**Background**

People who have lost a left hand need a powered replacement that they control with the muscle signals of the forearm. It must grip, carry and point in daily life and look natural under a skin-coloured glove, which is part of the product. Prosthetists will fit and service it. It is a premium product in a medium size, with about 200 made a year.

**Goals**

- Give an open hand, tripod pinch, key grip, hook grip and pointing.
- Close the fingers fully in 1 s when empty.
- Lift 0.5 kg on any one straight fingertip or on the thumb, and press 15 N in the key grip.
- Hold 32 kg across four fingers, 16 kg hooked on any one finger, and 6 kg on a fingertip, all without current.
- Survive a knock on the back of a finger. After an overload, a finger must be repairable with a small spare.
- Let a damaged finger be exchanged without replacing its neighbours.

**Constraints**

- With the glove on: at most 230 mm from the plug's end to the middle fingertip, 105 mm across the knuckles, and 750 g.
- It plugs into an existing forearm socket with a 40 mm bore. The socket's locking groove takes 4 mm balls standing 0.55 mm proud, centred 7.5 mm from the plug's outer end. Sixteen detents, reached through a 21 mm mouth in the plug, resist turning. A four-pole coaxial contact lies on the axis.
- The socket supplies 7.4 V, at most 6 A, and two electrode signals of 0 to 5 V.
- The wearer must couple and release it with the other hand alone.
- It sees dust and splashes in daily wear, always under its glove.

The designer's answer:

**What the loads ask**

The hardest case isn't moving but holding. Six kilograms is 59 N, and on the straight middle finger it acts 82.5 mm from the knuckle. If the outer joint is coupled to the knuckle, the knuckle drive also feels part of that joint's moment, so I need the layout before I can size the teeth. The 32 kg case is the one for the palm: 314 N across open fingers, about 100 mm ahead of the wrist. Lifting half a kilogram is small beside either, so I want a drive that is modest when it moves and very strong when it stands.

**Where six motors go**

Pointing needs the index finger free of the others, and the tripod pinch stops index and middle finger short of the rest. That takes three finger motors at least. With four, every finger can be a unit that is exchanged whole, so I take one per finger, one for thumb flexion and one to swing the thumb across the palm.

I first try all of them in the palm. A drive housing is about 60 mm long: worm, 33.5 mm of gearmotor, and its end. Four of them behind the knuckles reach back to between 28 and 42 mm from the wrist, right over the 47 x 35 mm board, where they crowd its plugs and leads. A damaged finger would also leave its drive behind in the palm. So each finger carries its own motor, and only the swing drive stays in the palm. The price is that all first segments are equally long, 47.5 mm between joints along the finger, even on the little finger. Only the end segments differ: 41, 36 and 26.5 mm.

The outer joint can't have its own motor, as the 16 mm at most between fork and fingertip won't hold one. Two flat links couple it to the knuckle instead. With the finger straight, their line passes 5.6 mm from the knuckle axis and 4.7 mm from the middle axis, so the tip turns about 1.2 times as fast. The holding torque is then 59 N x (82.5 + 1.2 x 35) mm = 7.35 N m.

The links only pull. Their rear eyes are slots with 11.8 mm of travel, so a knock folds the end segment, and a torsion spring round the middle pin straightens it again.

**A drive that stands still for nothing**

A spur or planetary drive needs a brake to hold without current, and any brake pushes the middle joint further out; behind the motor there is only 1.4 mm, filled by a sponge pad. A single-start worm of 5.3 degrees lead locks by its own friction. It rides in the finger and walks round a nine-tooth sector of a 25-tooth wheel, fixed in the knuckle.

With a 64:1 gearhead the ratio is 1,600:1. At 27,000 rpm the knuckle turns at 101 degrees/s. At 1.08 A the motor gives 2.7 mN m; x 1,600, at 73% in the gearhead and 30% in the greased worm, that is 0.95 N m. Half a kilogram on the straight middle finger needs 4.9 N x 124.5 mm = 0.61 N m: over the rated 0.5, but only while lifting.

Holding settles the sector. 7.35 N m at 8.75 mm is 840 N on one tooth. With all of it on the tip, 6 x 840 x 1.575 / (6.4 x 1.42²) = 615 MPa. Phosphor bronze yields at about 350. Module 1 would raise the motor's axis by 3.75 mm and thicken the finger. I keep module 0.7 and harden the sector, 42CrMo4 at 52 HRC, phosphated and greased.

A brass pin through the sector's tail is the fuse. Two planes of 1.98 mm at 6.1 mm from the axis shear at about 9 N m, before the teeth yield. The finger then swings free, and the pin is punched out.

The thumb's two drives use module 0.5 and bronze sectors. The key grip needs 15 N x 56 mm = 0.84 N m at the flexion, within its peak. The swing sees at most 15 N x 93 mm = 1.4 N m, standing, which is about 275 MPa at the tooth root. Lifting half a kilogram there takes under 0.5 N m.

The worm's journals run in bronze and its ground collars bear on bronze faces, so the gearhead sees only torque.

**Bones, skin and fastening**

One 7075 frame carries the drives and the board, and the shells only cover them. At 32 kg I estimate 330 MPa at the fillet of the frame's window, too much for 6061 and within 7075's 480. An upright flange joins it to the wrist plate with two rows of M4 screws. The lower row works 12.8 mm from the flange's top edge: 314 N x 101 mm / 12.8 mm is about 2,500 N on two screws.

Each knuckle sits in a milled pocket, held by one M4 screw from below, so a finger comes off whole. Under 6 kg at the tip the knuckle pries on its rear edge: 59 N x 98 mm / 3.4 mm = 1,700 N, or about 190 MPa in the screw.

At 200 hands a year I mill and turn most of the metal, and laser-cut the links. Shells and end segments are sintered from PA12, which takes their free curves without a tool. Sleeves, fingertips, thumb cover and glove must be soft, so those do get simple press moulds.

**A plug for one hand**

Eighteen balls stand in the socket's groove, held out by the land of a sliding race. A knurled ring draws the race 2.5 mm toward the hand, and the balls sink flush. A plain spring-loaded ring would have to be held back while the same hand pulled the plug. Mine turns 12 degrees into a bayonet and stays open. Three springs hold it shut with 6 to 13 N. Sixteen teeth in the mouth take the torque about the forearm.

**Leads**

A round cable would fatigue at the knuckle. A 0.1 mm polyimide flex with 12 µm of copper at mid thickness rolls in a loop of 3.25 mm radius: 6 µm / 3.25 mm is 0.2% strain. It is clamped on the knuckle, and a fixed ribbon goes on to a latching plug. The thumb has a fine-stranded ribbon all the way. The board carries three dual bridges, a controller that reads every motor's current, and a 5 A slow-blow fuse. Four fingers and thumb at peak take 4 x 1.08 + 1.16 = 5.5 A while the swing rests.

**Building and servicing it**

The coupling is built on its collar and screwed to the plate and frame. Each tube gets bushes, motor, guide, worm and cap; the cap sets 0.02 mm of end play. Sector and shear pin go into the knuckle, then the tube is pinned on. Sleeve, pad, dome and fingertip follow, with the link pins last. Thumb and fingers go on the frame, then board, plugs, shells and glove. For service, the shells open with three screws from the palm side; one plug and one screw then free a finger.

**Check against the brief**

- Grips: the joint ranges allow all five; contact in the pinch is to be tested.
- Closing in 1 s: to be tested. 90 / 101 = 0.89 s at no-load speed, to which starting up and the glove's drag add. If these need more than 0.11 s, the glove must get thinner over the knuckles.
- Lifting 0.5 kg: met by calculation on the longest finger, above the rated torque but at two thirds of the peak. The thumb stays under its rated torque.
- Key grip of 15 N: to be tested. It takes 0.84 of the 0.95 N m, and the glove's pull uses up part of the rest; beyond 0.11 N m, it must be made softer at the thumb.
- 32 kg, 16 kg and 6 kg without current: to be tested once the sectors have a throat, as 6 kg dents their teeth (below). The frame is tight too, with an estimated 380 MPa when 16 kg hangs on the little finger alone.
- Knock: the end segment folds; to be tested.
- Overload: where a fingertip is forced open, the shear pin saves the teeth and, by a narrow estimate, the frame. On the little finger it holds up to 97 N at the tip: 97 N x 103 mm = 10 N m at the window's rear edge, against 8.6 under 16 kg, so about 440 of its 480 MPa. But a load close to the knuckle can bend the frame first. Sideways nothing gives way first, and the thumb has no such pin, for want of room. For the fingers that misses the brief: before release, each knuckle needs a second replaceable weak link that holds the 16 kg, and the 6 kg at the tip, but gives way before the frame, under loads close in and from the side. The frame must become stronger for it, as 16 kg on the little finger already takes 380 of its 480 MPa. The model doesn't have the second weak link or the stronger frame yet. On the thumb, a test before release must show whether a bronze sector, itself a small spare, strips before anything larger bends.
- Exchange of a finger: met, by one plug and one screw.
- Look in the glove: to be judged on a wearer.
- Length: met, 205 mm, about 207 of 230 with the glove. Width: met, 92 mm over the link pins' heads, about 95 of 105 gloved.
- Mass: the pieces add up to about 655 g with glove, under 750; to be weighed.
- Socket: the fit of teeth, ball groove and coaxial contact is to be tested on a real one. The plug's rings are drawn at 40 mm, without play in the 40 mm bore, and must be made smaller first.
- Supply: missed. Peak torque takes 5.5 A, but five stalled motors at their current limit and the logic take 5 x 1.25 + 0.07 = 6.3 A until the controller cuts them after 0.3 s. It must also cap the total, swing included, which it doesn't yet.
- Electrode signals: met, 5 V is divided to 3 V for the controller.
- One-handed coupling: to be tested. The bayonet allows it, but the glove's cuff reaches over the ring and must be rolled back first.
- Dust and splashes: the joints have no seals, so this rests on the glove; to be tested.

Some weak spots stay open. The sectors have no throat, so each touches its worm in points, in the fingers at an estimated 1.7 GPa at rated torque. Holding 6 kg makes that 1.7 x (7.35 / 0.5)^(1/3) = 4.2 GPa, which dents steel of 52 HRC: before release the sectors need a throat, which the model lacks. They depend on grease and running in, and tooth life is untested. Two walls are thin: 0.65 mm beside the knuckle's M4 thread, and 0.35 to 0.4 mm between the worm cap's thread and the sector's slot; their strength is still to be worked out.

design.py (build123d, millimetres) builds the pieces and their assembly, and ends with product, the parts list, where each made piece names the folder of its shop programs. Its other words: bodies: what moves as one, the first standing still; joins: how the copies of a body hold; joints: a tree, each at 0 in the pose drawn; after: joints that move first; stops: copies that meet at the end of a range; loops: pins that close a linkage; couples: gears, screws, belts and cables; springs: their two ends; cables: drawn only; order: each copy with the way it comes from, and how far; show: about six seconds of the product at work; stands: false if it is held, hung or bolted down; mounted: what a wall, door or bench holds; beside: lies by the product; part_of: the larger machine; carries: the load of its use; yearly: how many are made in a year; spec: the ratings, loads, sizes and flows of such a product; turn: leaves its place by turning; drives: what moves each axis; tools: tool points with their payload. Part 1 of 3:

FILE: design.py
"""Myoelectric left hand with six worm drives, and its cosmetic glove.

The wrist axis runs along y, the fingers point to -y and the thumb stands out to -x.
Pieces of a drive are drawn about its pivot: x along the digit, y along the pivot, z toward the motor.
"""
import functools
import math
from bisect import bisect
from itertools import accumulate
from typing import NamedTuple

from build123d import *


# ---------------------------------------------------------------- layout and pose
WRIST_Z = 25
KNUCKLE_PITCH, KNUCKLE_FAN = 23, 5
INDEX_X, INDEX_FAN = -32.5, -10
KNUCKLE_Y = (-83.5, -92.5, -91, -78.5)
KNUCKLE_Z = (20.5, 22.5, 20.5, 19.5)  # arch of the palm
FINGERS = ("index", "middle", "ring", "little")
KNUCKLE_BEND, KNUCKLE_TRAVEL, MIDDLE_BEND = 13, 90, 18
SWING_AT, SWING_TRAVEL = (-18, -20.5, 21), 90
THUMB_REACH, THUMB_TWIST = 37, 17
THUMB_BEND, THUMB_OPEN, THUMB_SHUT = 60, 39, 105

# ---------------------------------------------------------------- worm drive
TEETH, PRESSURE_ANGLE, ROOT_FILLET = 25, 25, 0.2


class Mesh(NamedTuple):
    """A worm, its sector, and the room that they take in their housing."""
    module: float
    pitch_d: float  # of the worm
    collar_d: float  # the worm's thrust faces
    face: float  # the sector's width
    backlash: float  # taken off the sector's teeth; more where they are hardened and coated
    first_tooth: float
    tooth_count: int
    heel: float  # the housing's underside behind its ears
    ear_end: float
    slot_w: float
    slot_r: float
    slot_steps: tuple  # half length and height of each step above the ears

    lead = property(lambda m: math.pi * m.module)
    lead_angle = property(lambda m: math.degrees(math.atan(m.module / m.pitch_d)))
    worm_d = property(lambda m: m.pitch_d + 2 * m.module)
    root_d = property(lambda m: m.pitch_d - 2.5 * m.module)
    sector_d = property(lambda m: m.module * (TEETH + 2))
    sector_root_r = property(lambda m: m.module * (TEETH / 2 - 1.25))
    centres = property(lambda m: (m.module * TEETH + m.pitch_d) / 2)
    under = property(lambda m: m.centres - HEAD_DEPTH)  # the housing's underside ahead of its ears
    on_motor = property(lambda m: Pos(0, 0, m.centres) * Rot(0, 90, 0))  # turned pieces: their z along the motor


FINGER_MESH = Mesh(module=0.7, pitch_d=7.5, collar_d=5.5, face=6.4, backlash=0.04, first_tooth=-14.4, tooth_count=9, heel=2.5, ear_end=7.3, slot_w=6.9,
                   slot_r=1.55, slot_steps=((7.6, 7.1), (6.7, 9.3)))
THUMB_MESH = Mesh(module=0.5, pitch_d=6, collar_d=4.6, face=5.4, backlash=0.02, first_tooth=-18, tooth_count=10, heel=3, ear_end=8, slot_w=5.9,
                  slot_r=1.05, slot_steps=((6.6, 3.9), (6.1, 5.6)))  # flexion and swing
CENTRES, THUMB_CENTRES = FINGER_MESH.centres, THUMB_MESH.centres
WORM_THREAD_L, WORM_BACKLASH, WORM_SHOULDER, WORM_REAR, WORM_END, END_PLAY = 7, 0.02, 4.85, -6.4, 7.1, 0.02
JOURNAL_BORE, JOURNAL_PLAY = 3.5, 0.03
SHAFT_BORE, SHAFT_FLAT, SHAFT_END, WORM_RELIEF_D, WORM_MOUTH_D = 2, 0.7, 1, 2.2, 2.2
SECTOR_BORE, TOOTH_BREAK = 4.02, 0.4
TAIL_R, TAIL_PLAY, SHEAR_X, SHEAR_HOLE, SHEAR_L = 1.75, 0.1, -6.1, 2, 10  # a finger's sector, and the pin that holds it
SHEAR_PLAY, SHEAR_PRESS, SHEAR_TIGHT_L = 0.02, 0.03, 1.6
SHEAR_WAY_D = 2.5  # for the punch that sets the pin, and drives its pieces out
SECTOR_HUB_D, SECTOR_HUB_W, SECTOR_RIM_D = 5.6, 5.8, 11.1  # the thumb's sector
KEY_FRONT, KEY_REAR, KEY_T, KEY_POCKET_W, KEY_R = -4, -5.7, 2.52, 7.9, 1.05  # the key that the thumb's sector straddles
KEYWAY_W, KEYWAY_END = 2.5, -2.9
WORM_BORE, GUIDE_D, GUIDE_L, GUIDE_BEVEL = 9.5, 9.47, 2.35, 0.75
CAP_THREAD, CAP_THREAD_END, FINE_PITCH, WORM_CAP_L, CAP_BORE_L, CAP_KEY, CAP_KEY_DEPTH = 10, -6.1, 0.5, 4, 1.7, 2.5, 1.5
CAP_FACE = -WORM_SHOULDER - END_PLAY
MOTOR_BORE, MOTOR_D, MOTOR_WALL, NOSE_D, NOSE_FLATS, NOSE_PLAY = 10, 9.96, 1.5, 5, 4, 0.03
WALL_X = WORM_SHOULDER + GUIDE_L
MOTOR_X = WALL_X + MOTOR_WALL
MOTOR_PILOT, REAM_SHORT = 9.8, 0.5  # the drilled end of the motor's bore
GEARHEAD_L, MOTOR_L, ENCODER_L, LUG_W, LUG_R = 12.5, 18, 3, 4.1, 5.5
MOTOR_TAIL = MOTOR_X + GEARHEAD_L + MOTOR_L + ENCODER_L
PAD_D, PAD_T, PAD_ROOM = 9, 2, 1.4  # the pad behind a motor, free and fitted
MOTOR_RPM, GEARHEAD_RATIO = 27000, 64
JOINT_SPEED = round(MOTOR_RPM * 6 / (GEARHEAD_RATIO * TEETH))  # without load; three quarters of it at the rated torque
# The motor gives 2.62 mN m/A above its idle 0.05 A; then 1600:1, 73% in the gearhead, and in the greased worm with its thrust faces 30% (thumb 28%).
# The peak takes 1.08 A (thumb 1.16 A); a warm winding on a pack at 6.6 V still draws 1.19 A (thumb 1.25 A).
RATED_NM, PEAK_NM = 0.5, 0.95

# ---------------------------------------------------------------- drive tube and pivots
TUBE_D, TUBE_REAR, HEAD_END, TUBE_END = 12, -8.5, 9.5, 51
HEAD_HALF_W, HEAD_TOP = 6.8, 5.8  # the head flares sideways and falls toward the palm
HEAD_DEPTH, EAR_R, EAR_BLEND, EAR_GAP_END = 6.25, 3.8, 3.2, 11
LEAD_WAY_W, LEAD_SLOT_X = 4.3, 31  # the lead's ways, and where its slot in the tube begins
MIDDLE_X, DOME_END, DOME_R, DOME_START = 47.5, 55, 3.8, MOTOR_TAIL + PAD_ROOM
PIVOT_D, MIDDLE_D, PIN_PRESS, PIN_PLAY, JOINT_W = 4, 3, 0.02, 0.03, 18  # pressing closes a bush by 0.015, so each pair is reamed through once more
PIVOT_SEAT, MIDDLE_SEAT, BUSH_PRESS, BUSH_L, BUSH_FLANGE = 5, 4, 0.03, 2.5, 1.1
PIVOT_FLANGE_D, MIDDLE_FLANGE_D = 5.8, 5.2
CHEEK_IN = 7.2
BREAK, PIN_BREAK = 0.3, 0.2  # lead-in chamfers
CLEARANCE = {2: 2.2, 2.5: 2.7, 3: 3.2, 4: 4.3}  # holes for metric screws
CORE, PITCH = {2: 1.6, 2.5: 2.05, 3: 2.5, 4: 3.3}, {2: 0.4, 2.5: 0.45, 3: 0.5, 4: 0.7}

# ---------------------------------------------------------------- knuckle, links, sleeve
KNUCKLE_REAR, KNUCKLE_BOTTOM, KNUCKLE_TOP = -15.6, -3.5, FINGER_MESH.heel - 0.05
GUARD_X, GUARD_R = 7.5, 2  # the cheeks reach forward and keep a handle off the teeth and the lead
KNUCKLE_SCREW, KNUCKLE_SCREW_X = 4, -12.2
TAIL_WAY_W, TAIL_WAY_ENDS, TAIL_WAY_STEP = 6.8, (-8.1, -7.1), 1.5  # the stepped notch in the frame through which a freed sector's tail swings
FLEX_Y, FLEX_WAY_W, FLEX_WAY_TOP, FLEX_WAY_FLOOR, FLEX_WAY_END, ANCHOR = -4.7, 3.2, -2.2, -4.2, -22.5, (-11.5, -4.6)  # the way of a finger's lead
GROOVE_TOP, POCKET_R, FLOOR_R = -5.3, 1.6, 1.5
KNUCKLE_CRANK, FORK_CRANK, CRANK_R = (5, 5.8), (5.6, -4.2), 2.7
LINK_T, LINK_W, LINK_EYE_R, LINK_HOLE, LINK_Y = 0.8, 2.4, 2.2, 2.5, 6.35
LINK_SLOT_W, LINK_TRAVEL = 2.7, 11.8
LINK_PIN_THREAD, LINK_PIN_PITCH, LINK_PIN_RELIEF, LINK_PIN_RELIEF_D, LINK_PIN_D, LINK_PIN_L = 3, 0.35, 0.85, 2.5, 2.47, 3.6
LINK_PIN_HEAD_D, LINK_PIN_HEAD, LINK_PIN_KEY, LINK_PIN_KEY_DEPTH = 4.2, 1.2, 1.5, 1
PIN_BOSS_D, PIN_BOSS_Y = 4.8, JOINT_W / 2 + 0.7  # the seat of that head
RIVET_HOLE, RIVET_D, RIVET_SINK_D, RIVET_SHOULDER, RIVET_HEAD_D, RIVET_HEAD = 2, 1.98, 3, 0.9, 3.4, 0.4
SLEEVE_L, SLEEVE_W, SLEEVE_TOP, SLEEVE_BOTTOM, SLEEVE_R = 29, 17, 19.4, 2.3, 2
SLEEVE_BORE, SLEEVE_BEVELS, SLEEVE_MOUTH, SLEEVE_EDGE_R = 11.7, (1.5, 3.2), 5.5, 0.5
LINK_WAY, LINK_BRIDGE = (5.9, 7.4, 3.3, 11), 2.2  # y and z of the links' channels, and how far they open into the bore
SLEEVE_WAY_Z, SLEEVE_MOUTH_Z = 6.1, 5.6

# ---------------------------------------------------------------- fork and end segment, about the middle pivot
FORK_R, FORK_GAP, FORK_GAP_R, FORK_END, FORK_BOTTOM = 3.8, 8.2, 0.5, 12.5, -4.8
FORK_TAPER_X, FORK_END_W = 7.5, 16
RETURN_WIRE, RETURN_D, RETURN_TURNS, RETURN_PITCH, RETURN_PRELOAD = 0.5, 5, 10, 0.52, 120  # the return spring as it sits
RETURN_FOOT, RETURN_LEAN, RETURN_ARM, RETURN_DROP = 3.7, 3.5, 10.2, 33  # length and angle of its leg in the dome, and of that in the fork
SPRING_ROOM, SPRING_ROOM_TOP, SPRING_ROOM_R, ARM_WAY_W, ARM_WAY_TOP, ARM_SEAT_END = 6.4, 3, 1.05, 1.6, 1.3, 11.4
RIDGE = [(FORK_GAP, 6.2), (10.4, 7.5), (FORK_END, 5.8)]
RIDGE_W = 12
TONGUE_W, TONGUE_H, TONGUE_R, TONGUE_L, TIP_SCREW_Z = 6, 4.4, 1, 2.5, -1.2
TIP_SCREW_X, TIP_SCREW_BORE, PRINT_PLAY = 18, 4.1, 0.2
TIP_L = {"long": 41, "medium": 36, "short": 26.5}
TIP_OF = ("medium", "long", "medium", "short")
TIP_ROOT = (8.1, -6.5, 5.9)  # half width, bottom, top
CAP_L = 12.5
CAP_ROWS = [(0, 7.1, -6.2, 5.2), (4, 6.8, -6.1, 4.7), (7.5, 6.3, -5.6, 4), (9.8, 5.4, -4.7, 3.1), (11.3, 4, -3.4, 2.1), (12.1, 2.5, -2.2, 1.1),
            (CAP_L, 0.8, -1.0, 0.0)]
NAIL = ((1.4, 4.3), (CAP_L, 1.3))  # the flat nail, from its root to the tip
CORE_W, CORE_H, CORE_R, CORE_L, CORE_NECK_L, CORE_BARB, CAP_STRETCH = 8.8, 5.8, 2.2, 6.5, 2, 0.8, 0.1

# ---------------------------------------------------------------- thumb
# The thumb's tube has a finger's head
THUMB_CHEEK_R, THUMB_KNUCKLE_REAR, THUMB_BEVEL = 7, -9.5, 0.7
THUMB_SCREW_Y, THUMB_SCREW_SEAT, THUMB_SCREW_BORE, SPIGOT_PLAY = 4.6, -6.1, 4, 0.05
SPIGOT_W, SPIGOT_H, SPIGOT_R, SPIGOT_L, SPIGOT_IN = 8, 12.6, 2, 3, 1.5
ARM_W, ARM_H, ARM_BLOCK, ARM_BOTTOM, ARM_R, ARM_TAP = 9, 13.6, -9, -5, 4, 5.5
ARM_TOP, COWL_WAY_Z, LEAD_WAY_Z = THUMB_MESH.heel - 0.05, -6.5, 1.8
ARM_END = -(THUMB_REACH + THUMB_KNUCKLE_REAR + SPIGOT_IN)
# x, y from, y to, half height, corner, share of the twist
COWL_ROWS = [(-10, -10.5, 13, 9.5, 5, 0), (-17, -10, 12.4, 9.5, 5, 0.4), (-23, -8.4, 11.2, 9.3, 4, 0.8), (-27.45, -7.6, 9.6, 9.1, 2.5, 1)]
COWL_WALL, COWL_FACET = 1.5, [(-27, 7, 11), (-14, 2.5, 9.5), (-14, 12, 5)]  # three points of the facet on its wrist side
AXLE_D, AXLE_HEAD_D, AXLE_HEAD, AXLE_KEY, AXLE_KEY_DEPTH = 3.99, 6.5, 1.6, 2, 1.2
AXLE_SCREW, AXLE_TAP, AXLE_WASHER = 2, 4.5, (2.2, 5, 0.3)
COVER_ROWS = [(-4, 7.9, 3, 16.2), (6, 8.8, -1.5, 16.4), (16, 8.9, -1.6, 16.6), (27, 8.9, -0.4, 18), (39, 8.5, -0.4, 17.2), (48, 8.3, -1.4, 16.6),
              (56, 7.6, -0.3, 16.1), (62, 6.3, 2.4, 15.4), (66, 4.6, 5.6, 14.6), (68.2, 2.8, 8.4, 13.6), (69, 0.9, 10.6, 12.2)]  # x, half width, inner side, outer side
SWING_BASE, SWING_FOOT, SWING_FOOT_Y, SWING_FOOT_TOP = -1, (12, 28), -12, 3
SWING_SCREWS, MOTOR_SCREW_X, MOTOR_SCREW_L = [(16, -9), (24.5, -9)], 16, 5

# ---------------------------------------------------------------- frame and board
FRAME_Z, FRAME_T, FRAME_REAR = 13, 8, -5.2
FRAME_TOP = FRAME_Z + FRAME_T
FRAME_FRONT, FRAME_SHOULDER, FRAME_SIDES, FRAME_R = -4, -13.6, (7.1, 6), 3.2  # behind a knuckle's pivot, and beside the index and little one
FRAME_SPINE, FRAME_BAY, FRAME_WAIST = (-7.5, 17, -18), (-30.2, -33.5), (34.8, -38, -59)  # x of both sides and y of its end; x and y beside the thumb; x and both y
SEAT_W, SEAT_FLOOR, RELIEF_D = JOINT_W + 0.1, 3, 3
FLANGE_LEFT, FLANGE_T, FLANGE_TOP, FLANGE_ROOT_R, FLANGE_SLOT_W, FLANGE_SLOT_Z = -15, 6, 29.8, 1.5, 4, 24
FLANGE_FRONT = FRAME_REAR - FLANGE_T
FRAME_SCREW, FRAME_TAP, FRAME_SCREW_SINK, KNUCKLE_SCREW_BORE = 4, 7.5, 9, 8
FRAME_SCREWS = [(-3, 17), (12.5, 17), (-9.5, 25.8), (9.5, 25.8)]  # x, z
SHELL_SCREWS = [(-25.6, -42), (30, -42), (0.5, -73.5)]
BOARD_AT, BOARD_W, BOARD_L, BOARD_T, BOARD_R = (2, -51.5), 47, 35, 1.2, 2
BOARD_HOLES = [(x, y) for x in (-20.5, 20.5) for y in (-14.5, 14.5)]
RECESS_W, RECESS_L, RECESS_LOBE, RECESS_DEPTH, RECESS_R = 41, 31, 4, 3, 1.8
WINDOW_AT, WINDOW_W, WINDOW_L, WINDOW_R = (2, -54.5), 38, 22, 8
MOTOR_SOCKETS = {"index": (-19.5, -5.5, 90), "middle": (-12, -13.5, 180), "ring": (12, -13.5, 180), "little": (19.5, -5.5, -90), "thumb": (-19.5, 5.5, 90),
                 "swing": (19.5, 5.5, -90)}  # x, y, turn
WRIST_SOCKET = (-3, 13.2, 0)
CLASP_SOCKET, CLASP_PLUG, CLASP_MATED, CLASP_LATCH = (8, 3, 4.7), (6.8, 2, 5), 6.3, (4.5, 1.5)  # Molex Pico-Clasp, 6 ways
XH_SOCKET, XH_PLUG, XH_MATED = (17.4, 5.75, 7), (15.7, 4.1, 7.7), 9.8  # JST XH, 6 ways
PLUG_GRIP, PLUG_KEY = 0.04, 1.2

# ---------------------------------------------------------------- wrist, along +z from the back of the shells
PLATE_D, PLATE_FRONT, PLATE_REAR = 42, -6.2, -2.2
PLATE_SLOT, PLATE_LEAD_W, PLATE_LEAD_L, PLATE_LEAD_UP, WRIST_PCD = FLANGE_TOP - FRAME_Z + 0.05, 8, 16.5, 5.75, 32
COLLAR_D, COLLAR_STEP = 41, 10.5
RING_D, RING_BORE, RING_START, RING_END = 43.5, 41.1, 2.8, 8.6
NECK_D, NECK_PLAY, NECK_END, COLLAR_FRONT, COLLAR_TAP = 39.5, 0.04, 1, 0.2, 6
COLLAR_SPIGOT_D, COLLAR_THREAD, COLLAR_PITCH, COLLAR_RELIEF_D, WRIST_END = 28.95, 27, 1, 25.6, 24.5
COLLAR_THROAT, COLLAR_BORE, COLLAR_MOUTH_D = 15, 18, 21
FLUTES, FLUTE_D, FLUTE_L = 16, 2.4, 5  # teeth round the mouth, which mesh with the detent ring of the forearm socket
SET_SCREW_Z, SET_SCREW_TURN, SET_SCREW_L = 5.5, 42, 10  # under the ring
BRASS_D, BRASS_BORE, BRASS_END = 40, 36.5, 14
CAGE_D, CAGE_BORE, CAGE_END, CAGE_PILOT, CAGE_PLAY = 40, 38.6, 20, 0.95, 0.04
BALL_D, BALLS, BALL_HOLE, BALL_R, BALL_PLAY = 4, 18, 3.8, 18.56, 0.02
RACE_D, RACE_END = 2 * (BALL_R - BALL_PLAY) - BALL_D, CAGE_END - CAGE_PILOT
RACE_BORE, RACE_FLANGE_D, RACE_FLANGE, RACE_LAND_END, RACE_RELIEF_D, RACE_TRAVEL = 29, 36.4, (13, 14.7), 17.8, 31.8, 2.5
TAB_TURNS, TAB_W, TAB_END, TAB_ROOT_R, TAB_WAY_R, TAB_WAY_W, TAB_WAY_SPARE = (0, 120, 240), 6, 4.3, 0.5, 16.4, 4.2, 10  # from the back of the wrist
PARK_TURN, PARK_TRAVEL, PARK_DETENT, PARK_SLOT_W = 12, 2.25, 0.2, 3.4  # the bayonet that holds the lock open
STUD_Z, STUD_D, STUD_L, STUD_HOLE, STUD_KEY, STUD_KEY_DEPTH = 6.2, 3, 3.5, 3.1, 1.5, 1.5
STUD_THREAD, STUD_THREAD_L, STUD_RELIEF, STUD_RELIEF_D = 2, 3.4, 0.9, 1.5
SPRING_D, SPRING_WIRE, SPRING_COILS, SPRING_FREE, SPRING_L, SPRING_HOLE, SPRING_R, SPRING_TURN = 3, 0.4, 13, 12, 10, 3.2, 16.3, -36
END_RING_D, END_RING_R = 40, 1.2  # the 40 mm prosthetic quick-disconnect plug
SPANNER_PCD, SPANNER_HOLE_D, SPANNER_HOLE_L = 33.5, 2.5, 2.5
COAX_Z, COAX_L, COAX_STEPS = 2, 17, ((11, 3), (8.5, 6), (6, 9), (3.5, 12))  # four-pole coaxial socket

# ---------------------------------------------------------------- shells
# y, thumb side, little side, palm, back, widest line, fullness of the back on the thumb and little side, of the palm
PALM_ROWS = [(0, -28, 27, 1.6, 48, 24, 2.3, 2.1, 2.2), (-3, -31.5, 32.5, 0.7, 49, 24, 2.4, 2.0, 2.3), (-10, -33.6, 38.6, 0, 50, 23, 2.5, 1.8, 2.5),
             (-24, -35.4, 41.6, 0, 51, 22, 2.5, 1.9, 2.8), (-38, -38, 44, 1.5, 51.5, 21, 2.3, 2.1, 3.2), (-54, -39.8, 45.4, 5, 50.5, 20, 2.5, 2.5, 4),
             (-70, -41.8, 45.8, 7.5, 48.2, 18.5, 3.1, 3.2, 4.6), (-84, -43.4, 46.6, 8.2, 46.2, 18, 3.6, 3.6, 4.6), (-96, -44, 47, 8.4, 44.4, 18, 3.8, 3.8, 4.6)]
FURROWS_X, FURROW_W, FURROW_DEPTH, FURROW_FROM, FURROW_TO = (-20.5, 1.5, 22.5), 6, 2.3, -45, -82
BACK_EDGE = [(-43, -58), (-38, -68), (-35, -74), (-30, -81), (-24, -86.5), (-18.5, -89.8), (-11.5, -90), (-5, -90.2), (1, -91.8), (7, -91.5), (15, -89.8),
             (22.5, -87.5), (29.5, -84), (35.5, -79.5), (40, -72.5), (43, -63), (46, -54)]
CREASES = [[(-25.5, -7), (-26, -15), (-26, -28), (-26.5, -43), (-29, -51), (-33, -58), (-36, -64)],  # down both flanks of the back, in plan
           [(22, -9), (26, -14.5), (30, -21.5), (34, -29), (37, -36)]]
CREASE_R, CREASE_DEPTH = 0.8, 0.35
WALL, LIP, SEAM_Z, SEAM_RISE, SEAM_GAP = 2, 1.5, 36, -12, 0.4
SHELL_GAP, BACK_EDGE_R, NOSE_GAP, NOSE_WALL = 0.3, 1.5, 1.1, 1.6
BOSS_HEAD_BORE, BOSS_D, BOSS_SEAT_D, BOSS_SINK, INSERT_D, INSERT_L = 5, 7.6, 8, 2, 3.5, 4

# ---------------------------------------------------------------- glove, about the middle of its cuff
GLOVE_AT, GLOVE_WALL, GLOVE_WEB_R, CUFF_LEAN, CUFF_SKEW, CUFF_Y = (-140, -215, 0), 1.5, 8, 19, 8, 9
# y, little side, thumb side, palm, back, widest line, fullness of the back on the little and thumb side, of the palm
# The palm side is sized to stretch by an eighth over the hand's knuckles
GLOVE_ROWS = [(-8, -32, 31, 0, 53, 27, 2.3, 2.3, 2.3), (22, -30.5, 30.5, 0, 52, 27, 2.3, 2.3, 2.3), (42, -30, 32, 0, 52, 25, 2.4, 2.2, 2.3),
              (60, -31.5, 43, 0, 53.5, 21, 2.8, 1.75, 2.5), (78, -34, 53, 0, 55.5, 19, 3.1, 1.55, 2.7), (93, -36.5, 54, 0.5, 57, 21, 2.9, 1.55, 2.7),
              (104, -38, 45, 2, 57, 25, 2.6, 2, 2.8), (115, -39.5, 38.5, 3.5, 57, 28, 2.25, 2.6, 2.8), (132, -40.5, 36.5, 4.5, 55.5, 27, 1.95, 3, 2.6),
              (144, -39, 36.5, 10, 52.5, 27, 1.7, 2.8, 2.2), (152, -33, 33, 20, 47, 30, 1.6, 2.4, 2), (155.5, -18, 24, 31, 41, 36, 2, 2.2, 2)]
GLOVE_DIGITS = [  # x, y, z and radius along the thumb and the fingers
    [(14, 50, 23, 13), (30, 70, 21, 17), (48, 88, 18.5, 14.5), (63.5, 105, 15.5, 11.4), (73.5, 126, 14, 10.6), (80, 144, 12, 10), (87, 161, 10, 7.6)],
    [(16, 108, 38, 11), (23.5, 136, 41, 12), (29, 158, 39.5, 11), (34, 177, 36, 11.2), (44, 198, 25.5, 9.8), (56, 210, 16, 8.6), (67, 217, 8, 7.2)],
    [(1, 112, 40, 11), (3, 140, 42.5, 11), (7, 162, 42, 10.2), (12, 183, 39, 10.3), (22, 205, 27, 9.8), (33, 216, 16, 8.8), (41, 221, 7, 7.3)],
    [(-14, 110, 39, 11), (-16, 137, 41, 10.8), (-14.5, 159, 38.5, 10), (-10.5, 181, 35, 10), (-3, 204, 25, 9.4), (5, 215, 14, 8.4), (11, 220, 6, 7)],
    [(-23, 106, 33, 10), (-27.5, 132, 30.5, 10), (-30, 153, 26, 9.6), (-29.5, 172, 22.5, 9.6), (-27, 191, 17.5, 9.2), (-23, 203, 12, 8), (-19.5, 209, 7, 6.8)]]
GLOVE_KNUCKLES, KNUCKLE_BUMP, KNUCKLE_BUMP_W, KNUCKLE_BUMP_L = [(24, 137), (5, 140), (-12, 136), (-29, 127)], 1.3, 6, 9
WRINKLES_AT, WRINKLES, WRINKLE_PITCH, WRINKLE_R, WRINKLE_DEPTH = 65, 3, 3.6, 0.9, 0.3  # along a finger, over its middle joint
NAIL_W, NAIL_L, NAIL_BACK, NAIL_DEPTH, THUMB_NAIL_WAY = 10.5, 12, 10, 0.35, (1, -0.4, 0.15)

FLEX_T, RIBBON_T, WRIST_LEAD_D = 0.1, 0.65, 2.5  # the flex is 2.4 wide, the ribbon 3.9
ANCHOR_WASHER = (2.2, 5, 0.3)
LOW = (Align.CENTER, Align.CENTER, Align.MIN)


# ================================================================ places
def knuckle_place(i):
    return Pos(INDEX_X + i * KNUCKLE_PITCH, KNUCKLE_Y[i], KNUCKLE_Z[i]) * Rot(0, 0, -90 + INDEX_FAN + i * KNUCKLE_FAN)


def spot(place, x=0, y=0, z=0):
    return (place * Pos(x, y, z)).position


def way(place, x=0, y=0, z=0):
    return (spot(place, x, y, z) - place.position).normalized()


BENT = Rot(0, KNUCKLE_BEND, 0)
AT_MIDDLE = Pos(MIDDLE_X, 0, CENTRES) * Rot(0, MIDDLE_BEND, 0)
ON_MIDDLE_PIN = Pos(MIDDLE_X, 0, CENTRES) * Rot(90, 0, 0)
LINK_SPAN = spot(BENT * AT_MIDDLE, FORK_CRANK[0], 0, FORK_CRANK[1]) - Vector(KNUCKLE_CRANK[0], 0, KNUCKLE_CRANK[1])
LINK_L = LINK_SPAN.length
KNUCKLES = [knuckle_place(i) for i in range(4)]
TUBES = [k * BENT for k in KNUCKLES]
FORKS = [t * AT_MIDDLE for t in TUBES]
LINKS = [k * Pos(KNUCKLE_CRANK[0], 0, KNUCKLE_CRANK[1]) * Rot(0, math.degrees(math.atan2(-LINK_SPAN.Z, LINK_SPAN.X)), 0) for k in KNUCKLES]
SWING = Pos(*SWING_AT)
ON_ARM = Pos(-THUMB_REACH, 0, 0) * Rot(THUMB_TWIST - 90, 0, 0) * Rot(0, 0, 180)
THUMB_KNUCKLE = SWING * ON_ARM
THUMB = THUMB_KNUCKLE * Rot(0, THUMB_BEND, 0)
DRIVES = [*TUBES, THUMB, SWING]
MESHES = [FINGER_MESH] * 4 + [THUMB_MESH] * 2
MOTORS = [d * mesh.on_motor for d, mesh in zip(DRIVES, MESHES)]
BENDS = [KNUCKLE_BEND] * 4 + [THUMB_BEND, 0]
SIDES = (1, -1)
WRIST = Pos(0, 0, WRIST_Z) * Rot(-90, 0, 0)  # its y points down
WRIST_SCREWS = [(WRIST_PCD / 2 * math.sin(math.radians(a)), WRIST_PCD / 2 * math.cos(math.radians(a))) for a in (0, 120, 240)]
BOARD = Pos(*BOARD_AT, FRAME_TOP)


def sideways(side, y):
    """The place on a pivot whose z points outward on that side."""
    return Pos(0, side * y, 0) * Rot(-90 * side, 0, 0)


def on_board(x, y, turn):
    return BOARD * Pos(x, y, BOARD_T) * Rot(0, 0, turn)


def outward(turn, z):
    """The place on the wrist's axis whose z points outward, so far round from the back; its y points to the forearm."""
    return Rot(0, 0, turn) * Pos(0, 0, z) * Rot(90, 0, 0)


STUDS = [outward(turn, STUD_Z) for turn in TAB_TURNS]
SET_SCREW = outward(SET_SCREW_TURN, SET_SCREW_Z)
SPRING_SEATS = [tuple(spot(outward(turn + SPRING_TURN, RACE_FLANGE[0] - SPRING_L), 0, 0, SPRING_R)) for turn in TAB_TURNS]


def ball_place(k):
    return Rot(0, 0, k * 360 / BALLS) * Pos(0, -BALL_R, (BRASS_END + CAGE_END) / 2)


# ================================================================ sketches and lofts
def turned(points, corners=()):
    """A half section about z through (radius, z); corners: (index, radius) of those that are rounded."""
    with BuildSketch(Plane.XZ, mode=Mode.PRIVATE) as half:
        Polygon(*points, align=None)
        for index, radius in corners:
            fillet(half.vertices().sort_by_distance((*points[index], 0))[0], radius)
    return half.sketch


def ring(bore, outside, start, end, inner=BREAK, outer=BREAK):
    """The half section of a ring with broken edges."""
    r, R = bore / 2, outside / 2
    return turned([(r + inner, start), (R - outer, start), (R, start + outer), (R, end - outer), (R - outer, end), (r + inner, end),
                   (r, end - inner), (r, start + inner)])


def pin_hole(d, width):
    """A hole along y through that width, with a lead-in at both mouths."""
    r, half = d / 2, width / 2
    with BuildPart(mode=Mode.PRIVATE) as hole:
        revolve(turned([(0, -half), (r + PIN_BREAK, -half), (r, PIN_BREAK - half), (r, half - PIN_BREAK), (r + PIN_BREAK, half), (0, half)]), Axis.Z)
    return Rot(90, 0, 0) * hole.part


def tapped_hole(size, depth):
    """A blind thread along +z; its core is drilled three pitches deeper."""
    with BuildPart(mode=Mode.PRIVATE) as hole:
        Cylinder(size / 2, depth, align=LOW)
        Cylinder(CORE[size] / 2, depth + 3 * PITCH[size], align=LOW)
    return hole.part


def hull(circles):
    """The outline drawn tight round circles (x, y, radius), given counter-clockwise; a radius of 0 is a corner."""
    runs = []
    for (x0, y0, r0), (x1, y1, r1) in zip(circles, circles[1:] + circles[:1]):
        out = math.atan2(y1 - y0, x1 - x0) - math.acos((r0 - r1) / math.hypot(x1 - x0, y1 - y0))
        runs.append((Vector(x0 + r0 * math.cos(out), y0 + r0 * math.sin(out)), Vector(x1 + r1 * math.cos(out), y1 + r1 * math.sin(out))))
    edges = []
    for (a, b), (c, _) in zip(runs, runs[1:] + runs[:1]):
        edges.append(Edge.make_line(a, b))
        if (c - b).length > 1e-6:
            edges.append(Edge.make_tangent_arc(b, b - a, c))
    return Face(Wire(edges))


def even(rows, count):
    """Rows at even steps, on curves that pass through the given ones and never overshoot them."""
    steps = [math.hypot(b[0] - a[0], max(abs(v - u) for u, v in zip(a[1:5], b[1:5]))) for a, b in zip(rows, rows[1:])]
    rates = [[(v - u) / h for u, v in zip(a, b)] for a, b, h in zip(rows, rows[1:], steps)]
    slopes = [rates[0], *([2 * p * q / (p + q) if p * q > 0 else 0 for p, q in zip(a, b)] for a, b in zip(rates, rates[1:])), rates[-1]]
    out = []
    for i in range(count):
        s, k = i * sum(steps) / (count - 1), 0
        while k < len(steps) - 1 and s > steps[k]:
            s, k = s - steps[k], k + 1
        t, h = s / steps[k], steps[k]
        out.append([(1 + 2 * t) * (1 - t) ** 2 * a + t * (1 - t) ** 2 * h * p + t * t * (3 - 2 * t) * b + t * t * (t - 1) * h * q
                    for a, b, p, q in zip(rows[k], rows[k + 1], slopes[k], slopes[k + 1])])
    return out


def section(plane, left, right, low, high, mid, fullness, points=12, relief=lambda u: 0):
    """A rounded outline on a plane, widest at mid. fullness (upper left, upper right, lower): 2 is an ellipse, 5 nearly square. relief lowers the upper half."""
    centre, half, edges = (left + right) / 2, (right - left) / 2, []
    for sign, top, powers, count in ((1, high, (fullness[1], fullness[0]), points), (-1, low, (fullness[2],) * 2, 12)):
        fine = []
        for k in range(401):
            t, n = k * math.pi / 400, powers[k > 200]
            u = centre + sign * half * math.copysign(abs(math.cos(t)) ** (2 / n), math.cos(t))
            rise = math.sin(t) ** (2 / n) if 0 < k < 400 else 0
            fine.append(Vector(u, mid + (top - mid - (relief(u) if sign > 0 else 0)) * rise))
        run = [0, *accumulate((b - a).length for a, b in zip(fine, fine[1:]))]
        spots = [(bisect(run, s := run[-1] * k / count) - 1, s) for k in range(1, count)]
        through = [fine[0], *(fine[i] + (fine[i + 1] - fine[i]) * ((s - run[i]) / (run[i + 1] - run[i])) for i, s in spots), fine[-1]]
        edges.append(Edge.make_spline(through, [Vector(0, s * sign * run[-1] / count) for s in (1, -1)], parameters=list(range(count + 1)), scale=False))
    return plane * Wire(edges)


def inset(rows, wall):
    """The rows of the room inside a wall."""
    near = [(rows[max(k - 1, 0)], rows[min(k + 1, len(rows) - 1)]) for k in range(len(rows))]
    return [(r[0], *(r[i] + wall * min(math.hypot(1, (b[i] - a[i]) / (b[0] - a[0])), 1.6) * (1 if i % 2 else -1) for i in range(1, 5)), *r[5:])
            for r, (a, b) in zip(rows, near)]


def digit_body(rows, fullness, count, mid=None):
    """A smooth solid along x through rows (x, half width, bottom, top)."""
    widest = lambda low, high: (low + high) / 2 if mid is None else mid(low, high)
    return Solid.make_loft([section(Plane.YZ.offset(x), -w, w, low, high, widest(low, high), (fullness,) * 3) for x, w, low, high in even(rows, count)])


def furrows(y):
    """How far the back sinks between the ridges that lead to the fingers."""
    t = min(max((y - FURROW_FROM) / (FURROW_TO - FURROW_FROM), 0), 1)
    return lambda x: FURROW_DEPTH * t * t * (3 - 2 * t) * sum(math.exp(-((x - at) / FURROW_W) ** 2) for at in FURROWS_X)


@functools.cache
def palm_body(wall=0):
    """The skin of the palm, or what lies so far inside it."""
    rows = inset(PALM_ROWS, wall) if wall else PALM_ROWS
    return Solid.make_loft([section(Plane.XZ.offset(-r[0]), *r[1:6], r[6:], 36, furrows(r[0])) for r in even(rows, 26)])


# ================================================================ the drive
def flatted_round(d, flat):
    with BuildSketch(mode=Mode.PRIVATE) as shape:
        Circle(d / 2)
        with Locations((flat + d / 2, 0)):
            Rectangle(d, d, mode=Mode.SUBTRACT)
    return shape.sketch


def worm_gap(mesh, r):
    """Half the width of the worm's groove at that radius."""
    return mesh.lead / 4 + WORM_BACKLASH / 2 + (r - mesh.pitch_d / 2) * math.tan(math.radians(PRESSURE_ANGLE))


def worm_steps(mesh):
    """The worm's blank from the rear: diameter, from, to."""
    half, journal = WORM_THREAD_L / 2, JOURNAL_BORE - JOURNAL_PLAY
    return [(journal, WORM_REAR, -WORM_SHOULDER), (mesh.collar_d, -WORM_SHOULDER, -half), (mesh.worm_d, -half, half), (mesh.collar_d, half, WORM_SHOULDER),
            (journal, WORM_SHOULDER, WORM_END)]


def worm_of(mesh):
    """Single start, right hand; it slides on the flat of the gearhead's shaft, and its ground collars bear on the bronze guide and cap."""
    root, tip = mesh.root_d / 2, mesh.worm_d / 2 + 0.1
    turns = math.ceil((WORM_THREAD_L / 2 + worm_gap(mesh, tip)) / mesh.lead)
    with BuildPart() as groove:
        with BuildLine():
            Helix(mesh.lead, mesh.lead, mesh.pitch_d / 2)
        with BuildSketch(Plane.XZ):
            Polygon(*[(r, side * worm_gap(mesh, r)) for r, side in ((root, -1), (tip, -1), (tip, 1), (root, 1))], align=None)
        sweep(is_frenet=True)
    with BuildPart() as worm:
        revolve(turned([(0, WORM_REAR), *[(d / 2, z) for d, *ends in worm_steps(mesh) for z in ends], (0, WORM_END)]), Axis.Z)
        rims = worm.edges().filter_by(GeomType.CIRCLE).sort_by(Axis.Z)
        chamfer([rims[0], rims[-1]], 0.1)
        for turn in range(-turns, turns):
            with Locations((0, 0, turn * mesh.lead)):
                add(groove.part, mode=Mode.SUBTRACT)
        extrude(flatted_round(SHAFT_BORE, SHAFT_FLAT), WORM_END, both=True, mode=Mode.SUBTRACT)
        with Locations((0, 0, WORM_REAR)):
            Cylinder(WORM_RELIEF_D / 2, -WORM_REAR, align=LOW, mode=Mode.SUBTRACT)
        revolve(turned([(0, WORM_END), (WORM_MOUTH_D / 2, WORM_END), (0, WORM_END - WORM_MOUTH_D / 2)]), Axis.Z, mode=Mode.SUBTRACT)
    return worm.part


def make_worm():
    return worm_of(FINGER_MESH)


def make_thumb_worm():
    return worm_of(THUMB_MESH)


def tooth_outline(mesh, rim_r):
    """Involute teeth over the worm's path, and a smooth rim for the rest."""
    pitch_r, angle, step = mesh.module * TEETH / 2, math.radians(PRESSURE_ANGLE), math.tau / TEETH
    base_r, root_r, tip_r = pitch_r * math.cos(angle), mesh.sector_root_r, mesh.sector_d / 2
    involute = lambda a: math.tan(a) - a
    half = lambda r: (mesh.lead / 2 - mesh.backlash) / (2 * pitch_r) + involute(angle) - involute(math.acos(base_r / r))
    at = lambda r, a: Vector(r * math.cos(a), r * math.sin(a))
    foot = root_r + ROOT_FILLET
    radii = [foot + (tip_r - foot) * k / 4 for k in range(5)]
    teeth = [math.radians(mesh.first_tooth) + k * step for k in range(mesh.tooth_count)]
    first, last = at(rim_r, teeth[0] - step / 2), at(rim_r, teeth[-1] + step / 2)
    edges = [Edge.make_line(first, at(foot, teeth[0] - half(foot)))]
    for a in teeth:
        rising, falling = [at(r, a - half(r)) for r in radii], [at(r, a + half(r)) for r in radii[::-1]]
        edges += [Edge.make_spline(rising), Edge.make_three_point_arc(rising[-1], at(tip_r, a), falling[0]), Edge.make_spline(falling),
                  Edge.make_three_point_arc(falling[-1], at(root_r, a + step / 2), at(foot, a + step - half(foot))) if a < teeth[-1]
                  else Edge.make_line(falling[-1], last)]
    return Face(Wire([*edges, Edge.make_three_point_arc(last, (-rim_r, 0), first)]))


def toothed_disc(mesh, rim_r):
    # The teeth are hobbed as a plain helix, for the shop can't plunge a throat; each sector is run in with its worm
    twist = math.degrees(mesh.face * math.tan(math.radians(mesh.lead_angle)) / (mesh.module * TEETH / 2))
    start = Pos(0, 0, -mesh.face / 2) * Rot(0, 0, -twist / 2) * tooth_outline(mesh, rim_r)
    return Solid.extrude_linear_with_rotation(start, (0, 0, 0), (0, 0, mesh.face), twist)


def sector_outline():
    """What is left of a finger's wheel: the teeth, the hub and the tail."""
    mesh, step = FINGER_MESH, 360 / TEETH
    root_r, far = mesh.sector_root_r, mesh.sector_d
    first, last = mesh.first_tooth - step / 2, mesh.first_tooth + (mesh.tooth_count - 0.5) * step
    corner = lambda r, a: (r * math.cos(math.radians(a)), r * math.sin(math.radians(a)), 0)
    return hull([(SHEAR_X, 0, TAIL_R), (0, 0, EAR_R), corner(root_r, first), corner(far, first + step), corner(far, last - step), corner(root_r, last)])


def make_sector():
    """Worm wheel that doesn't turn: the pivot pin passes through its hub, and a brass pin through its tail.

    It is of through-hardened steel, phosphated, and runs in MoS2 grease.
    """
    mesh = FINGER_MESH
    with BuildPart() as sector:
        add(toothed_disc(mesh, mesh.sector_root_r))
        extrude(sector_outline(), mesh.face, both=True, mode=Mode.INTERSECT)
        revolve(ring(SECTOR_BORE, mesh.sector_d + 0.02, -mesh.face / 2, mesh.face / 2, PIN_BREAK, TOOTH_BREAK), Axis.Z, mode=Mode.INTERSECT)
        with Locations((SHEAR_X, 0)):
            Hole(SHEAR_HOLE / 2)
    return sector.part


def make_shear_pin():
    """Shears at about 9 N m, before the teeth give; the finger then swings free, and the pin is renewed. Its last length is tight in the knuckle."""
    free, tight, step = (SHEAR_HOLE - SHEAR_PLAY) / 2, (SHEAR_HOLE + SHEAR_PRESS) / 2, SHEAR_L - SHEAR_TIGHT_L
    with BuildPart() as pin:
        revolve(turned([(0, 0), (free - PIN_BREAK, 0), (free, PIN_BREAK), (free, step - 0.1), (tight, step), (tight, SHEAR_L), (0, SHEAR_L)]), Axis.Z)
    return pin.part


def keyway_outline():
    with BuildSketch(mode=Mode.PRIVATE) as keyway:
        with Locations((KEYWAY_END, 0)):
            RectangleRounded(THUMB_MESH.sector_d / 2, KEYWAY_W, KEY_R, align=(Align.MAX, Align.CENTER))
    return keyway.sketch


def make_thumb_sector():
    """Bronze worm wheel that doesn't turn: its keyway sits tight on the bracket's key, the pivot passes through it, and the lead lies on its smooth rim."""
    with BuildPart() as sector:
        add(toothed_disc(THUMB_MESH, SECTOR_RIM_D / 2))
        Cylinder(SECTOR_HUB_D / 2, SECTOR_HUB_W)
        extrude(keyway_outline(), SECTOR_HUB_W, both=True, mode=Mode.SUBTRACT)
        add(Rot(90, 0, 0) * pin_hole(SECTOR_BORE, SECTOR_HUB_W), mode=Mode.SUBTRACT)
    return sector.part


def make_worm_guide():
    """Carries the worm's front journal, and passes the thrust of the grip to the housing's wall; its bevel clears the sector."""
    bore, r, front = JOURNAL_BORE / 2, GUIDE_D / 2, WORM_SHOULDER
    with BuildPart() as guide:
        revolve(turned([(bore + 0.1, front), (r - GUIDE_BEVEL, front), (r, front + GUIDE_BEVEL), (r, WALL_X - BREAK), (r - BREAK, WALL_X), (bore + 0.1, WALL_X),
                        (bore, WALL_X - 0.1), (bore, front + 0.1)]), Axis.Z)
    return guide.part


def make_worm_cap():
    """The rear guide; it is screwed in until the worm's end play is gone, and backed off by 15 degrees."""
    rear, thread_end = CAP_FACE - WORM_CAP_L, CAP_THREAD_END - 0.1
    major, pilot, bore = CAP_THREAD / 2, GUIDE_D / 2, JOURNAL_BORE / 2
    with BuildPart() as cap:
        revolve(turned([(0, rear), (major - BREAK, rear), (major, rear + BREAK), (major, thread_end - BREAK), (pilot, thread_end), (pilot, CAP_FACE - GUIDE_BEVEL),
                        (pilot - GUIDE_BEVEL, CAP_FACE), (bore + 0.1, CAP_FACE), (bore, CAP_FACE - 0.1), (bore, CAP_FACE - CAP_BORE_L),
                        (0, CAP_FACE - CAP_BORE_L)]), Axis.Z)
        with BuildSketch(Plane.XY.offset(rear)):
            RegularPolygon(CAP_KEY / 2, 6, major_radius=False)
        extrude(amount=CAP_KEY_DEPTH, mode=Mode.SUBTRACT)
    return cap.part


def nose_outline(play=0):
    """The gearhead's nose, whose two flats take its torque."""
    with BuildSketch(Plane.XY.offset(MOTOR_X), mode=Mode.PRIVATE) as nose:
        Circle((NOSE_D - play) / 2)
        Rectangle(NOSE_D, NOSE_FLATS - play, mode=Mode.INTERSECT)
    return nose.sketch


def make_gearmotor():
    """Gearhead, coreless motor and Hall encoder; the lead is soldered to six tags on a lug under the encoder, and can be renewed."""
    r, motor_x, encoder_x = MOTOR_D / 2, MOTOR_X + GEARHEAD_L, MOTOR_TAIL - ENCODER_L
    with BuildPart() as motor:
        revolve(turned([(0, MOTOR_X), (r - 0.7, MOTOR_X), (r, MOTOR_X + 0.7), (r, motor_x), (r - 0.1, motor_x), (r - 0.1, encoder_x), (r - 0.3, encoder_x),
                        (r - 0.3, MOTOR_TAIL), (0, MOTOR_TAIL)]), Axis.Z)
        extrude(nose_outline(NOSE_PLAY), 0.1 - MOTOR_WALL)
        with Locations((0, 0, encoder_x)):
            Box(LUG_R, LUG_W, ENCODER_L, align=(Align.MIN, Align.CENTER, Align.MIN))
        Cylinder(SHAFT_BORE / 2, MOTOR_X + 3, align=LOW, mode=Mode.SUBTRACT)
    return motor.part


def make_gearmotor_shaft():
    with BuildPart() as shaft:
        extrude(Plane.XY.offset(SHAFT_END) * flatted_round(SHAFT_BORE - 0.04, SHAFT_FLAT - 0.02), WORM_END + 0.2 - SHAFT_END)
        with Locations((0, 0, WORM_END + 0.2)):
            Cylinder(SHAFT_BORE / 2 - 0.02, MOTOR_X + 2.95 - WORM_END - 0.2, align=LOW)
    return shaft.part


def make_motor_pad():
    """Silicone sponge, squeezed by 30%: it holds the gearmotor on its seat, and takes up 0.3 of its length either way."""
    with BuildPart() as pad:
        Cylinder(PAD_D / 2, PAD_T, align=LOW)
    return pad.part

def flanged_bush(pin, seat, flange_d):
    """Flange on z = 0, shank toward -z."""
    r, shank, flange = (pin + PIN_PLAY) / 2, (seat + BUSH_PRESS) / 2, flange_d / 2
    with BuildPart() as bush:
        revolve(turned([(r, -BUSH_L), (shank - 0.15, -BUSH_L), (shank, BREAK - BUSH_L), (shank, 0), (flange, 0), (flange, BUSH_FLANGE - BREAK),
                        (flange - BREAK, BUSH_FLANGE), (r + 0.1, BUSH_FLANGE), (r, BUSH_FLANGE - 0.1)]), Axis.Z)
    return bush.part


def make_bush():
    return flanged_bush(PIVOT_D, PIVOT_SEAT, PIVOT_FLANGE_D)


def make_middle_bush():
    return flanged_bush(MIDDLE_D, MIDDLE_SEAT, MIDDLE_FLANGE_D)


def head_outline(mesh):
    """The lower half of the tube's head from the side, with the ear round the pivot."""
    top = mesh.centres
    with BuildSketch(mode=Mode.PRIVATE) as outline:
        add(hull([(0, 0, EAR_R), (mesh.ear_end, mesh.under, 0), (mesh.ear_end, top, 0), (-EAR_R, top, 0)]))
        Polygon((TUBE_REAR, mesh.heel), (0, mesh.heel), (0, top), (TUBE_REAR, top), align=None)
        Polygon((0, mesh.under), (HEAD_END, mesh.under), (HEAD_END, top), (0, top), align=None)
        fillet(outline.vertices().sort_by_distance((mesh.ear_end, mesh.under, 0))[0], EAR_BLEND)
    return outline.sketch


def slot_outlines(mesh):
    """The gap between the ears and the steps of the sector's slot, each at its height."""
    outlines = []
    for half_length, height in ((EAR_GAP_END, mesh.under), *mesh.slot_steps):
        with BuildSketch(Plane.XY.offset(height), mode=Mode.PRIVATE) as slot:
            RectangleRounded(2 * half_length, mesh.slot_w, mesh.slot_r)
        outlines.append((slot.sketch, height))
    return outlines


def drive_room(mesh, end):
    """What a worm drive takes out of its housing: the bores, the gap between the ears, and the sector's slot."""
    with BuildPart(mode=Mode.PRIVATE) as bores:
        revolve(turned([(0, TUBE_REAR), (CAP_THREAD / 2, TUBE_REAR), (CAP_THREAD / 2, CAP_THREAD_END), (WORM_BORE / 2, CAP_THREAD_END), (WORM_BORE / 2, WALL_X),
                        (0, WALL_X)]), Axis.Z)
        extrude(nose_outline(), -MOTOR_WALL)
        revolve(turned([(0, MOTOR_X), (MOTOR_PILOT / 2, MOTOR_X), (MOTOR_PILOT / 2, MOTOR_X + REAM_SHORT), (MOTOR_BORE / 2, MOTOR_X + REAM_SHORT),
                        (MOTOR_BORE / 2, end - BREAK), (MOTOR_BORE / 2 + BREAK, end), (0, end)]), Axis.Z)
    with BuildPart(mode=Mode.PRIVATE) as room:
        add(mesh.on_motor * bores.part)
        for slot, height in slot_outlines(mesh):
            extrude(slot, -height - EAR_R - 1)
        add(pin_hole(PIVOT_SEAT, TUBE_D))
    return room.part


def head_crown(mesh):
    """The upper half of the tube's head."""
    ends = []
    for x, half_w, top in ((TUBE_REAR, HEAD_HALF_W, HEAD_TOP), (HEAD_END, TUBE_D / 2, TUBE_D / 2)):
        arc = Edge.make_ellipse(half_w, top, Plane((x, 0, mesh.centres), (0, 1, 0), (1, 0, 0)), 0, 180)
        ends.append(Wire([arc, Edge.make_line(arc @ 1, arc @ 0)]))
    return Solid.make_loft(ends, ruled=True)


def lead_slot():
    """Open to the tube's end, so that the motor slides in with its lead and plug outside."""
    with BuildSketch(mode=Mode.PRIVATE) as slot:
        with Locations((LEAD_SLOT_X, 0)):
            SlotOverall(TUBE_END + LEAD_WAY_W - LEAD_SLOT_X, LEAD_WAY_W, align=(Align.MIN, Align.CENTER))
    return slot.sketch


def spring_room():
    """The return spring's room, seen from below."""
    with BuildSketch(mode=Mode.PRIVATE) as room:
        with Locations((MIDDLE_X, 0)):
            RectangleRounded(SPRING_ROOM, SPRING_ROOM, SPRING_ROOM_R)
    return room.sketch


def spring_slot():
    """Lets the return spring in through the tube's wall."""
    with BuildSketch(mode=Mode.PRIVATE) as slot:
        with Locations((DOME_START, 0)):
            RectangleRounded(DOME_END - DOME_START, SPRING_ROOM, POCKET_R, align=(Align.MIN, Align.CENTER))
    return slot.sketch


def tube_of(mesh):
    """First segment of a finger or the thumb: worm housing and motor tube in one."""
    with BuildPart(mode=Mode.PRIVATE) as tube:
        with BuildSketch(Plane.YZ.offset(HEAD_END)):
            with Locations((0, mesh.centres)):
                Circle(TUBE_D / 2)
        extrude(amount=TUBE_END - HEAD_END)
        extrude(Plane.XZ * head_outline(mesh), TUBE_D / 2, both=True)
        add(head_crown(mesh))
        add(drive_room(mesh, TUBE_END), mode=Mode.SUBTRACT)
        with Locations((MIDDLE_X, 0, mesh.centres)):
            Cylinder(MIDDLE_SEAT / 2, JOINT_W, rotation=(90, 0, 0), mode=Mode.SUBTRACT)
        extrude(lead_slot(), mesh.centres, mode=Mode.SUBTRACT)
    return tube.part


def make_drive_tube():
    with BuildPart() as tube:
        add(tube_of(FINGER_MESH))
        extrude(spring_slot(), CENTRES, mode=Mode.SUBTRACT)
    return tube.part


def make_thumb_tube():
    with BuildPart() as tube:
        add(tube_of(THUMB_MESH))
    return tube.part


def arm_way():
    """The slit in which the return spring's long leg swings, seen from below."""
    with BuildSketch(mode=Mode.PRIVATE) as slit:
        with Locations((MIDDLE_X, (SPRING_ROOM - ARM_WAY_W) / 2)):
            SlotOverall(DOME_END - MIDDLE_X + ARM_WAY_W, ARM_WAY_W, align=(Align.MIN, Align.CENTER))
    return slit.sketch


IN_DOME = Rot(0, -90, 0)  # from the motor's axis to the dome's own, which is z


def make_dome():
    """Closes the tube and presses the motor's pad; the middle joint's bushes pass through both, and the return spring lies between them."""
    spigot, r, start = MOTOR_D / 2, TUBE_D / 2, DOME_START
    with BuildPart() as dome:
        revolve(turned([(0, start), (spigot - BREAK, start), (spigot, start + BREAK), (spigot, TUBE_END), (r, TUBE_END), (r, DOME_END), (0, DOME_END)],
                       [(5, DOME_R)]), Axis.Z)
        with Locations((0, 0, MIDDLE_X)):
            Cylinder(MIDDLE_SEAT / 2, TUBE_D, rotation=(90, 0, 0), mode=Mode.SUBTRACT)
        for outline, top in ((spring_room(), SPRING_ROOM_TOP), (arm_way(), ARM_WAY_TOP)):
            extrude(IN_DOME * Pos(0, 0, top) * outline, -TUBE_D, mode=Mode.SUBTRACT)
    return dome.part


# ================================================================ fingers
def knuckle_outline():
    top = KNUCKLE_CRANK[1] + CRANK_R
    return hull([(KNUCKLE_REAR, KNUCKLE_BOTTOM, 0), (GUARD_X, KNUCKLE_BOTTOM + GUARD_R, GUARD_R), (*KNUCKLE_CRANK, CRANK_R), (KNUCKLE_REAR + 1, top - 1, 1)])


def cheek_gap(corner=POCKET_R):
    """The room between two cheeks, from the front of the key."""
    with BuildSketch(mode=Mode.PRIVATE) as gap:
        with Locations((KEY_FRONT, 0)):
            RectangleRounded(JOINT_W, 2 * CHEEK_IN, corner, align=(Align.MIN, Align.CENTER))
    return gap.sketch


def key_pockets():
    """The room for the sector's back, above and below the key."""
    with BuildSketch(Plane.YZ.offset(KEY_REAR), mode=Mode.PRIVATE) as pockets:
        with Locations(*[(0, side * (KEY_T + KEY_POCKET_W) / 2) for side in SIDES]):
            RectangleRounded(KEY_POCKET_W, KEY_POCKET_W, KEY_R)
    return pockets.sketch


TAIL_SLOT_W, TAIL_SLOT_END = FINGER_MESH.face + TAIL_PLAY, -FINGER_MESH.sector_d / 2 - TAIL_PLAY  # a freed sector's teeth pass its end


def make_knuckle():
    """Carries the finger's pivot, the sector's tail, the links' fixed pins and the lead's anchor; its top is the open stop."""
    with BuildPart() as knuckle:
        extrude(Plane.XZ * knuckle_outline(), JOINT_W / 2, both=True)
        with Locations((KNUCKLE_CRANK[0], 0, KNUCKLE_CRANK[1])):
            Cylinder(PIN_BOSS_D / 2, 2 * PIN_BOSS_Y, rotation=(90, 0, 0))
            Cylinder(LINK_PIN_THREAD / 2, 2 * PIN_BOSS_Y, rotation=(90, 0, 0), mode=Mode.SUBTRACT)
        extrude(cheek_gap(), JOINT_W, both=True, mode=Mode.SUBTRACT)
        with Locations((TAIL_SLOT_END, 0, 0)):
            Box(-TAIL_SLOT_END, TAIL_SLOT_W, JOINT_W, align=(Align.MIN, Align.CENTER, Align.CENTER), mode=Mode.SUBTRACT)
        with Locations((0, 0, KNUCKLE_TOP)):
            Box(-2 * KNUCKLE_REAR, 2 * CHEEK_IN, JOINT_W, align=LOW, mode=Mode.SUBTRACT)
        with Locations((0, FLEX_Y, KNUCKLE_BOTTOM)):
            Box(-2 * KNUCKLE_REAR, FLEX_WAY_W, FLEX_WAY_TOP - KNUCKLE_BOTTOM, align=LOW, mode=Mode.SUBTRACT)
        add(pin_hole(PIVOT_D - PIN_PRESS, JOINT_W), mode=Mode.SUBTRACT)
        with Locations(*[Pos(SHEAR_X, 0, 0) * sideways(side, JOINT_W / 2) for side in SIDES]):
            CounterBoreHole(SHEAR_HOLE / 2, SHEAR_WAY_D / 2, (JOINT_W - SHEAR_L) / 2, JOINT_W / 2)
        with Locations((KNUCKLE_SCREW_X, 0)):
            Hole(KNUCKLE_SCREW / 2)
        with Locations(ANCHOR):
            Hole(2 / 2)  # M2
    return knuckle.part


def link_outline():
    """The link pulls with the rear end of its slot, which lies on the pin as a hole would."""
    middle = (LINK_SLOT_W - LINK_HOLE + LINK_TRAVEL) / 2
    with BuildSketch(mode=Mode.PRIVATE) as outline:
        Rectangle(LINK_L, LINK_W, align=(Align.MIN, Align.CENTER))
        with Locations((LINK_L, 0)):
            Circle(LINK_EYE_R)
        with Locations((middle, 0)):
            SlotCenterToCenter(LINK_TRAVEL, 2 * LINK_EYE_R)
        fillet([v for v in outline.vertices() if abs(abs(v.Y) - LINK_W / 2) < 1e-3], 2)
        with Locations((middle, 0)):
            SlotCenterToCenter(LINK_TRAVEL, LINK_SLOT_W, mode=Mode.SUBTRACT)
    return outline.sketch


def make_link():
    """It only pulls. Under a knock on the finger's back it slides along its slot, and the end segment folds until the fork meets the tube."""
    with BuildPart() as link:
        extrude(link_outline(), LINK_T)
        with Locations((LINK_L, 0)):
            Hole(LINK_HOLE / 2)
    return link.part


def make_link_pin():
    """Tightened until its head, on z = 0, seats on the knuckle's boss. The link runs on its plain tip, shut in by the flat side of the tube."""
    run, major, relief, head, cheek = LINK_PIN_D / 2, LINK_PIN_THREAD / 2, LINK_PIN_RELIEF_D / 2, LINK_PIN_HEAD_D / 2, PIN_BOSS_Y - CHEEK_IN
    with BuildPart() as pin:
        revolve(turned([(0, -LINK_PIN_L), (run - 0.1, -LINK_PIN_L), (run, 0.1 - LINK_PIN_L), (run, -cheek), (major, major - run - cheek),
                        (major, -LINK_PIN_RELIEF), (relief, -LINK_PIN_RELIEF), (relief, 0), (head, 0), (head, LINK_PIN_HEAD), (0, LINK_PIN_HEAD)],
                       [(9, LINK_PIN_HEAD / 2)]), Axis.Z)
        with BuildSketch(Plane.XY.offset(LINK_PIN_HEAD)):
            RegularPolygon(LINK_PIN_KEY / 2, 6, major_radius=False)
        extrude(amount=-LINK_PIN_KEY_DEPTH, mode=Mode.SUBTRACT)
    return pin.part


def rivet_section(tail):
    """Head, shoulder and shank of a link's rivet, with the cheek's outer face on z = 0; tail is the rest of the outline."""
    seat = CHEEK_IN - JOINT_W / 2
    head = seat - RIVET_SHOULDER
    return turned([(0, head - RIVET_HEAD), (RIVET_HEAD_D / 2 - 0.1, head - RIVET_HEAD), (RIVET_HEAD_D / 2, head - RIVET_HEAD + 0.1), (RIVET_HEAD_D / 2, head),
                   (LINK_PIN_D / 2, head), (LINK_PIN_D / 2, seat), (RIVET_D / 2, seat), *tail])
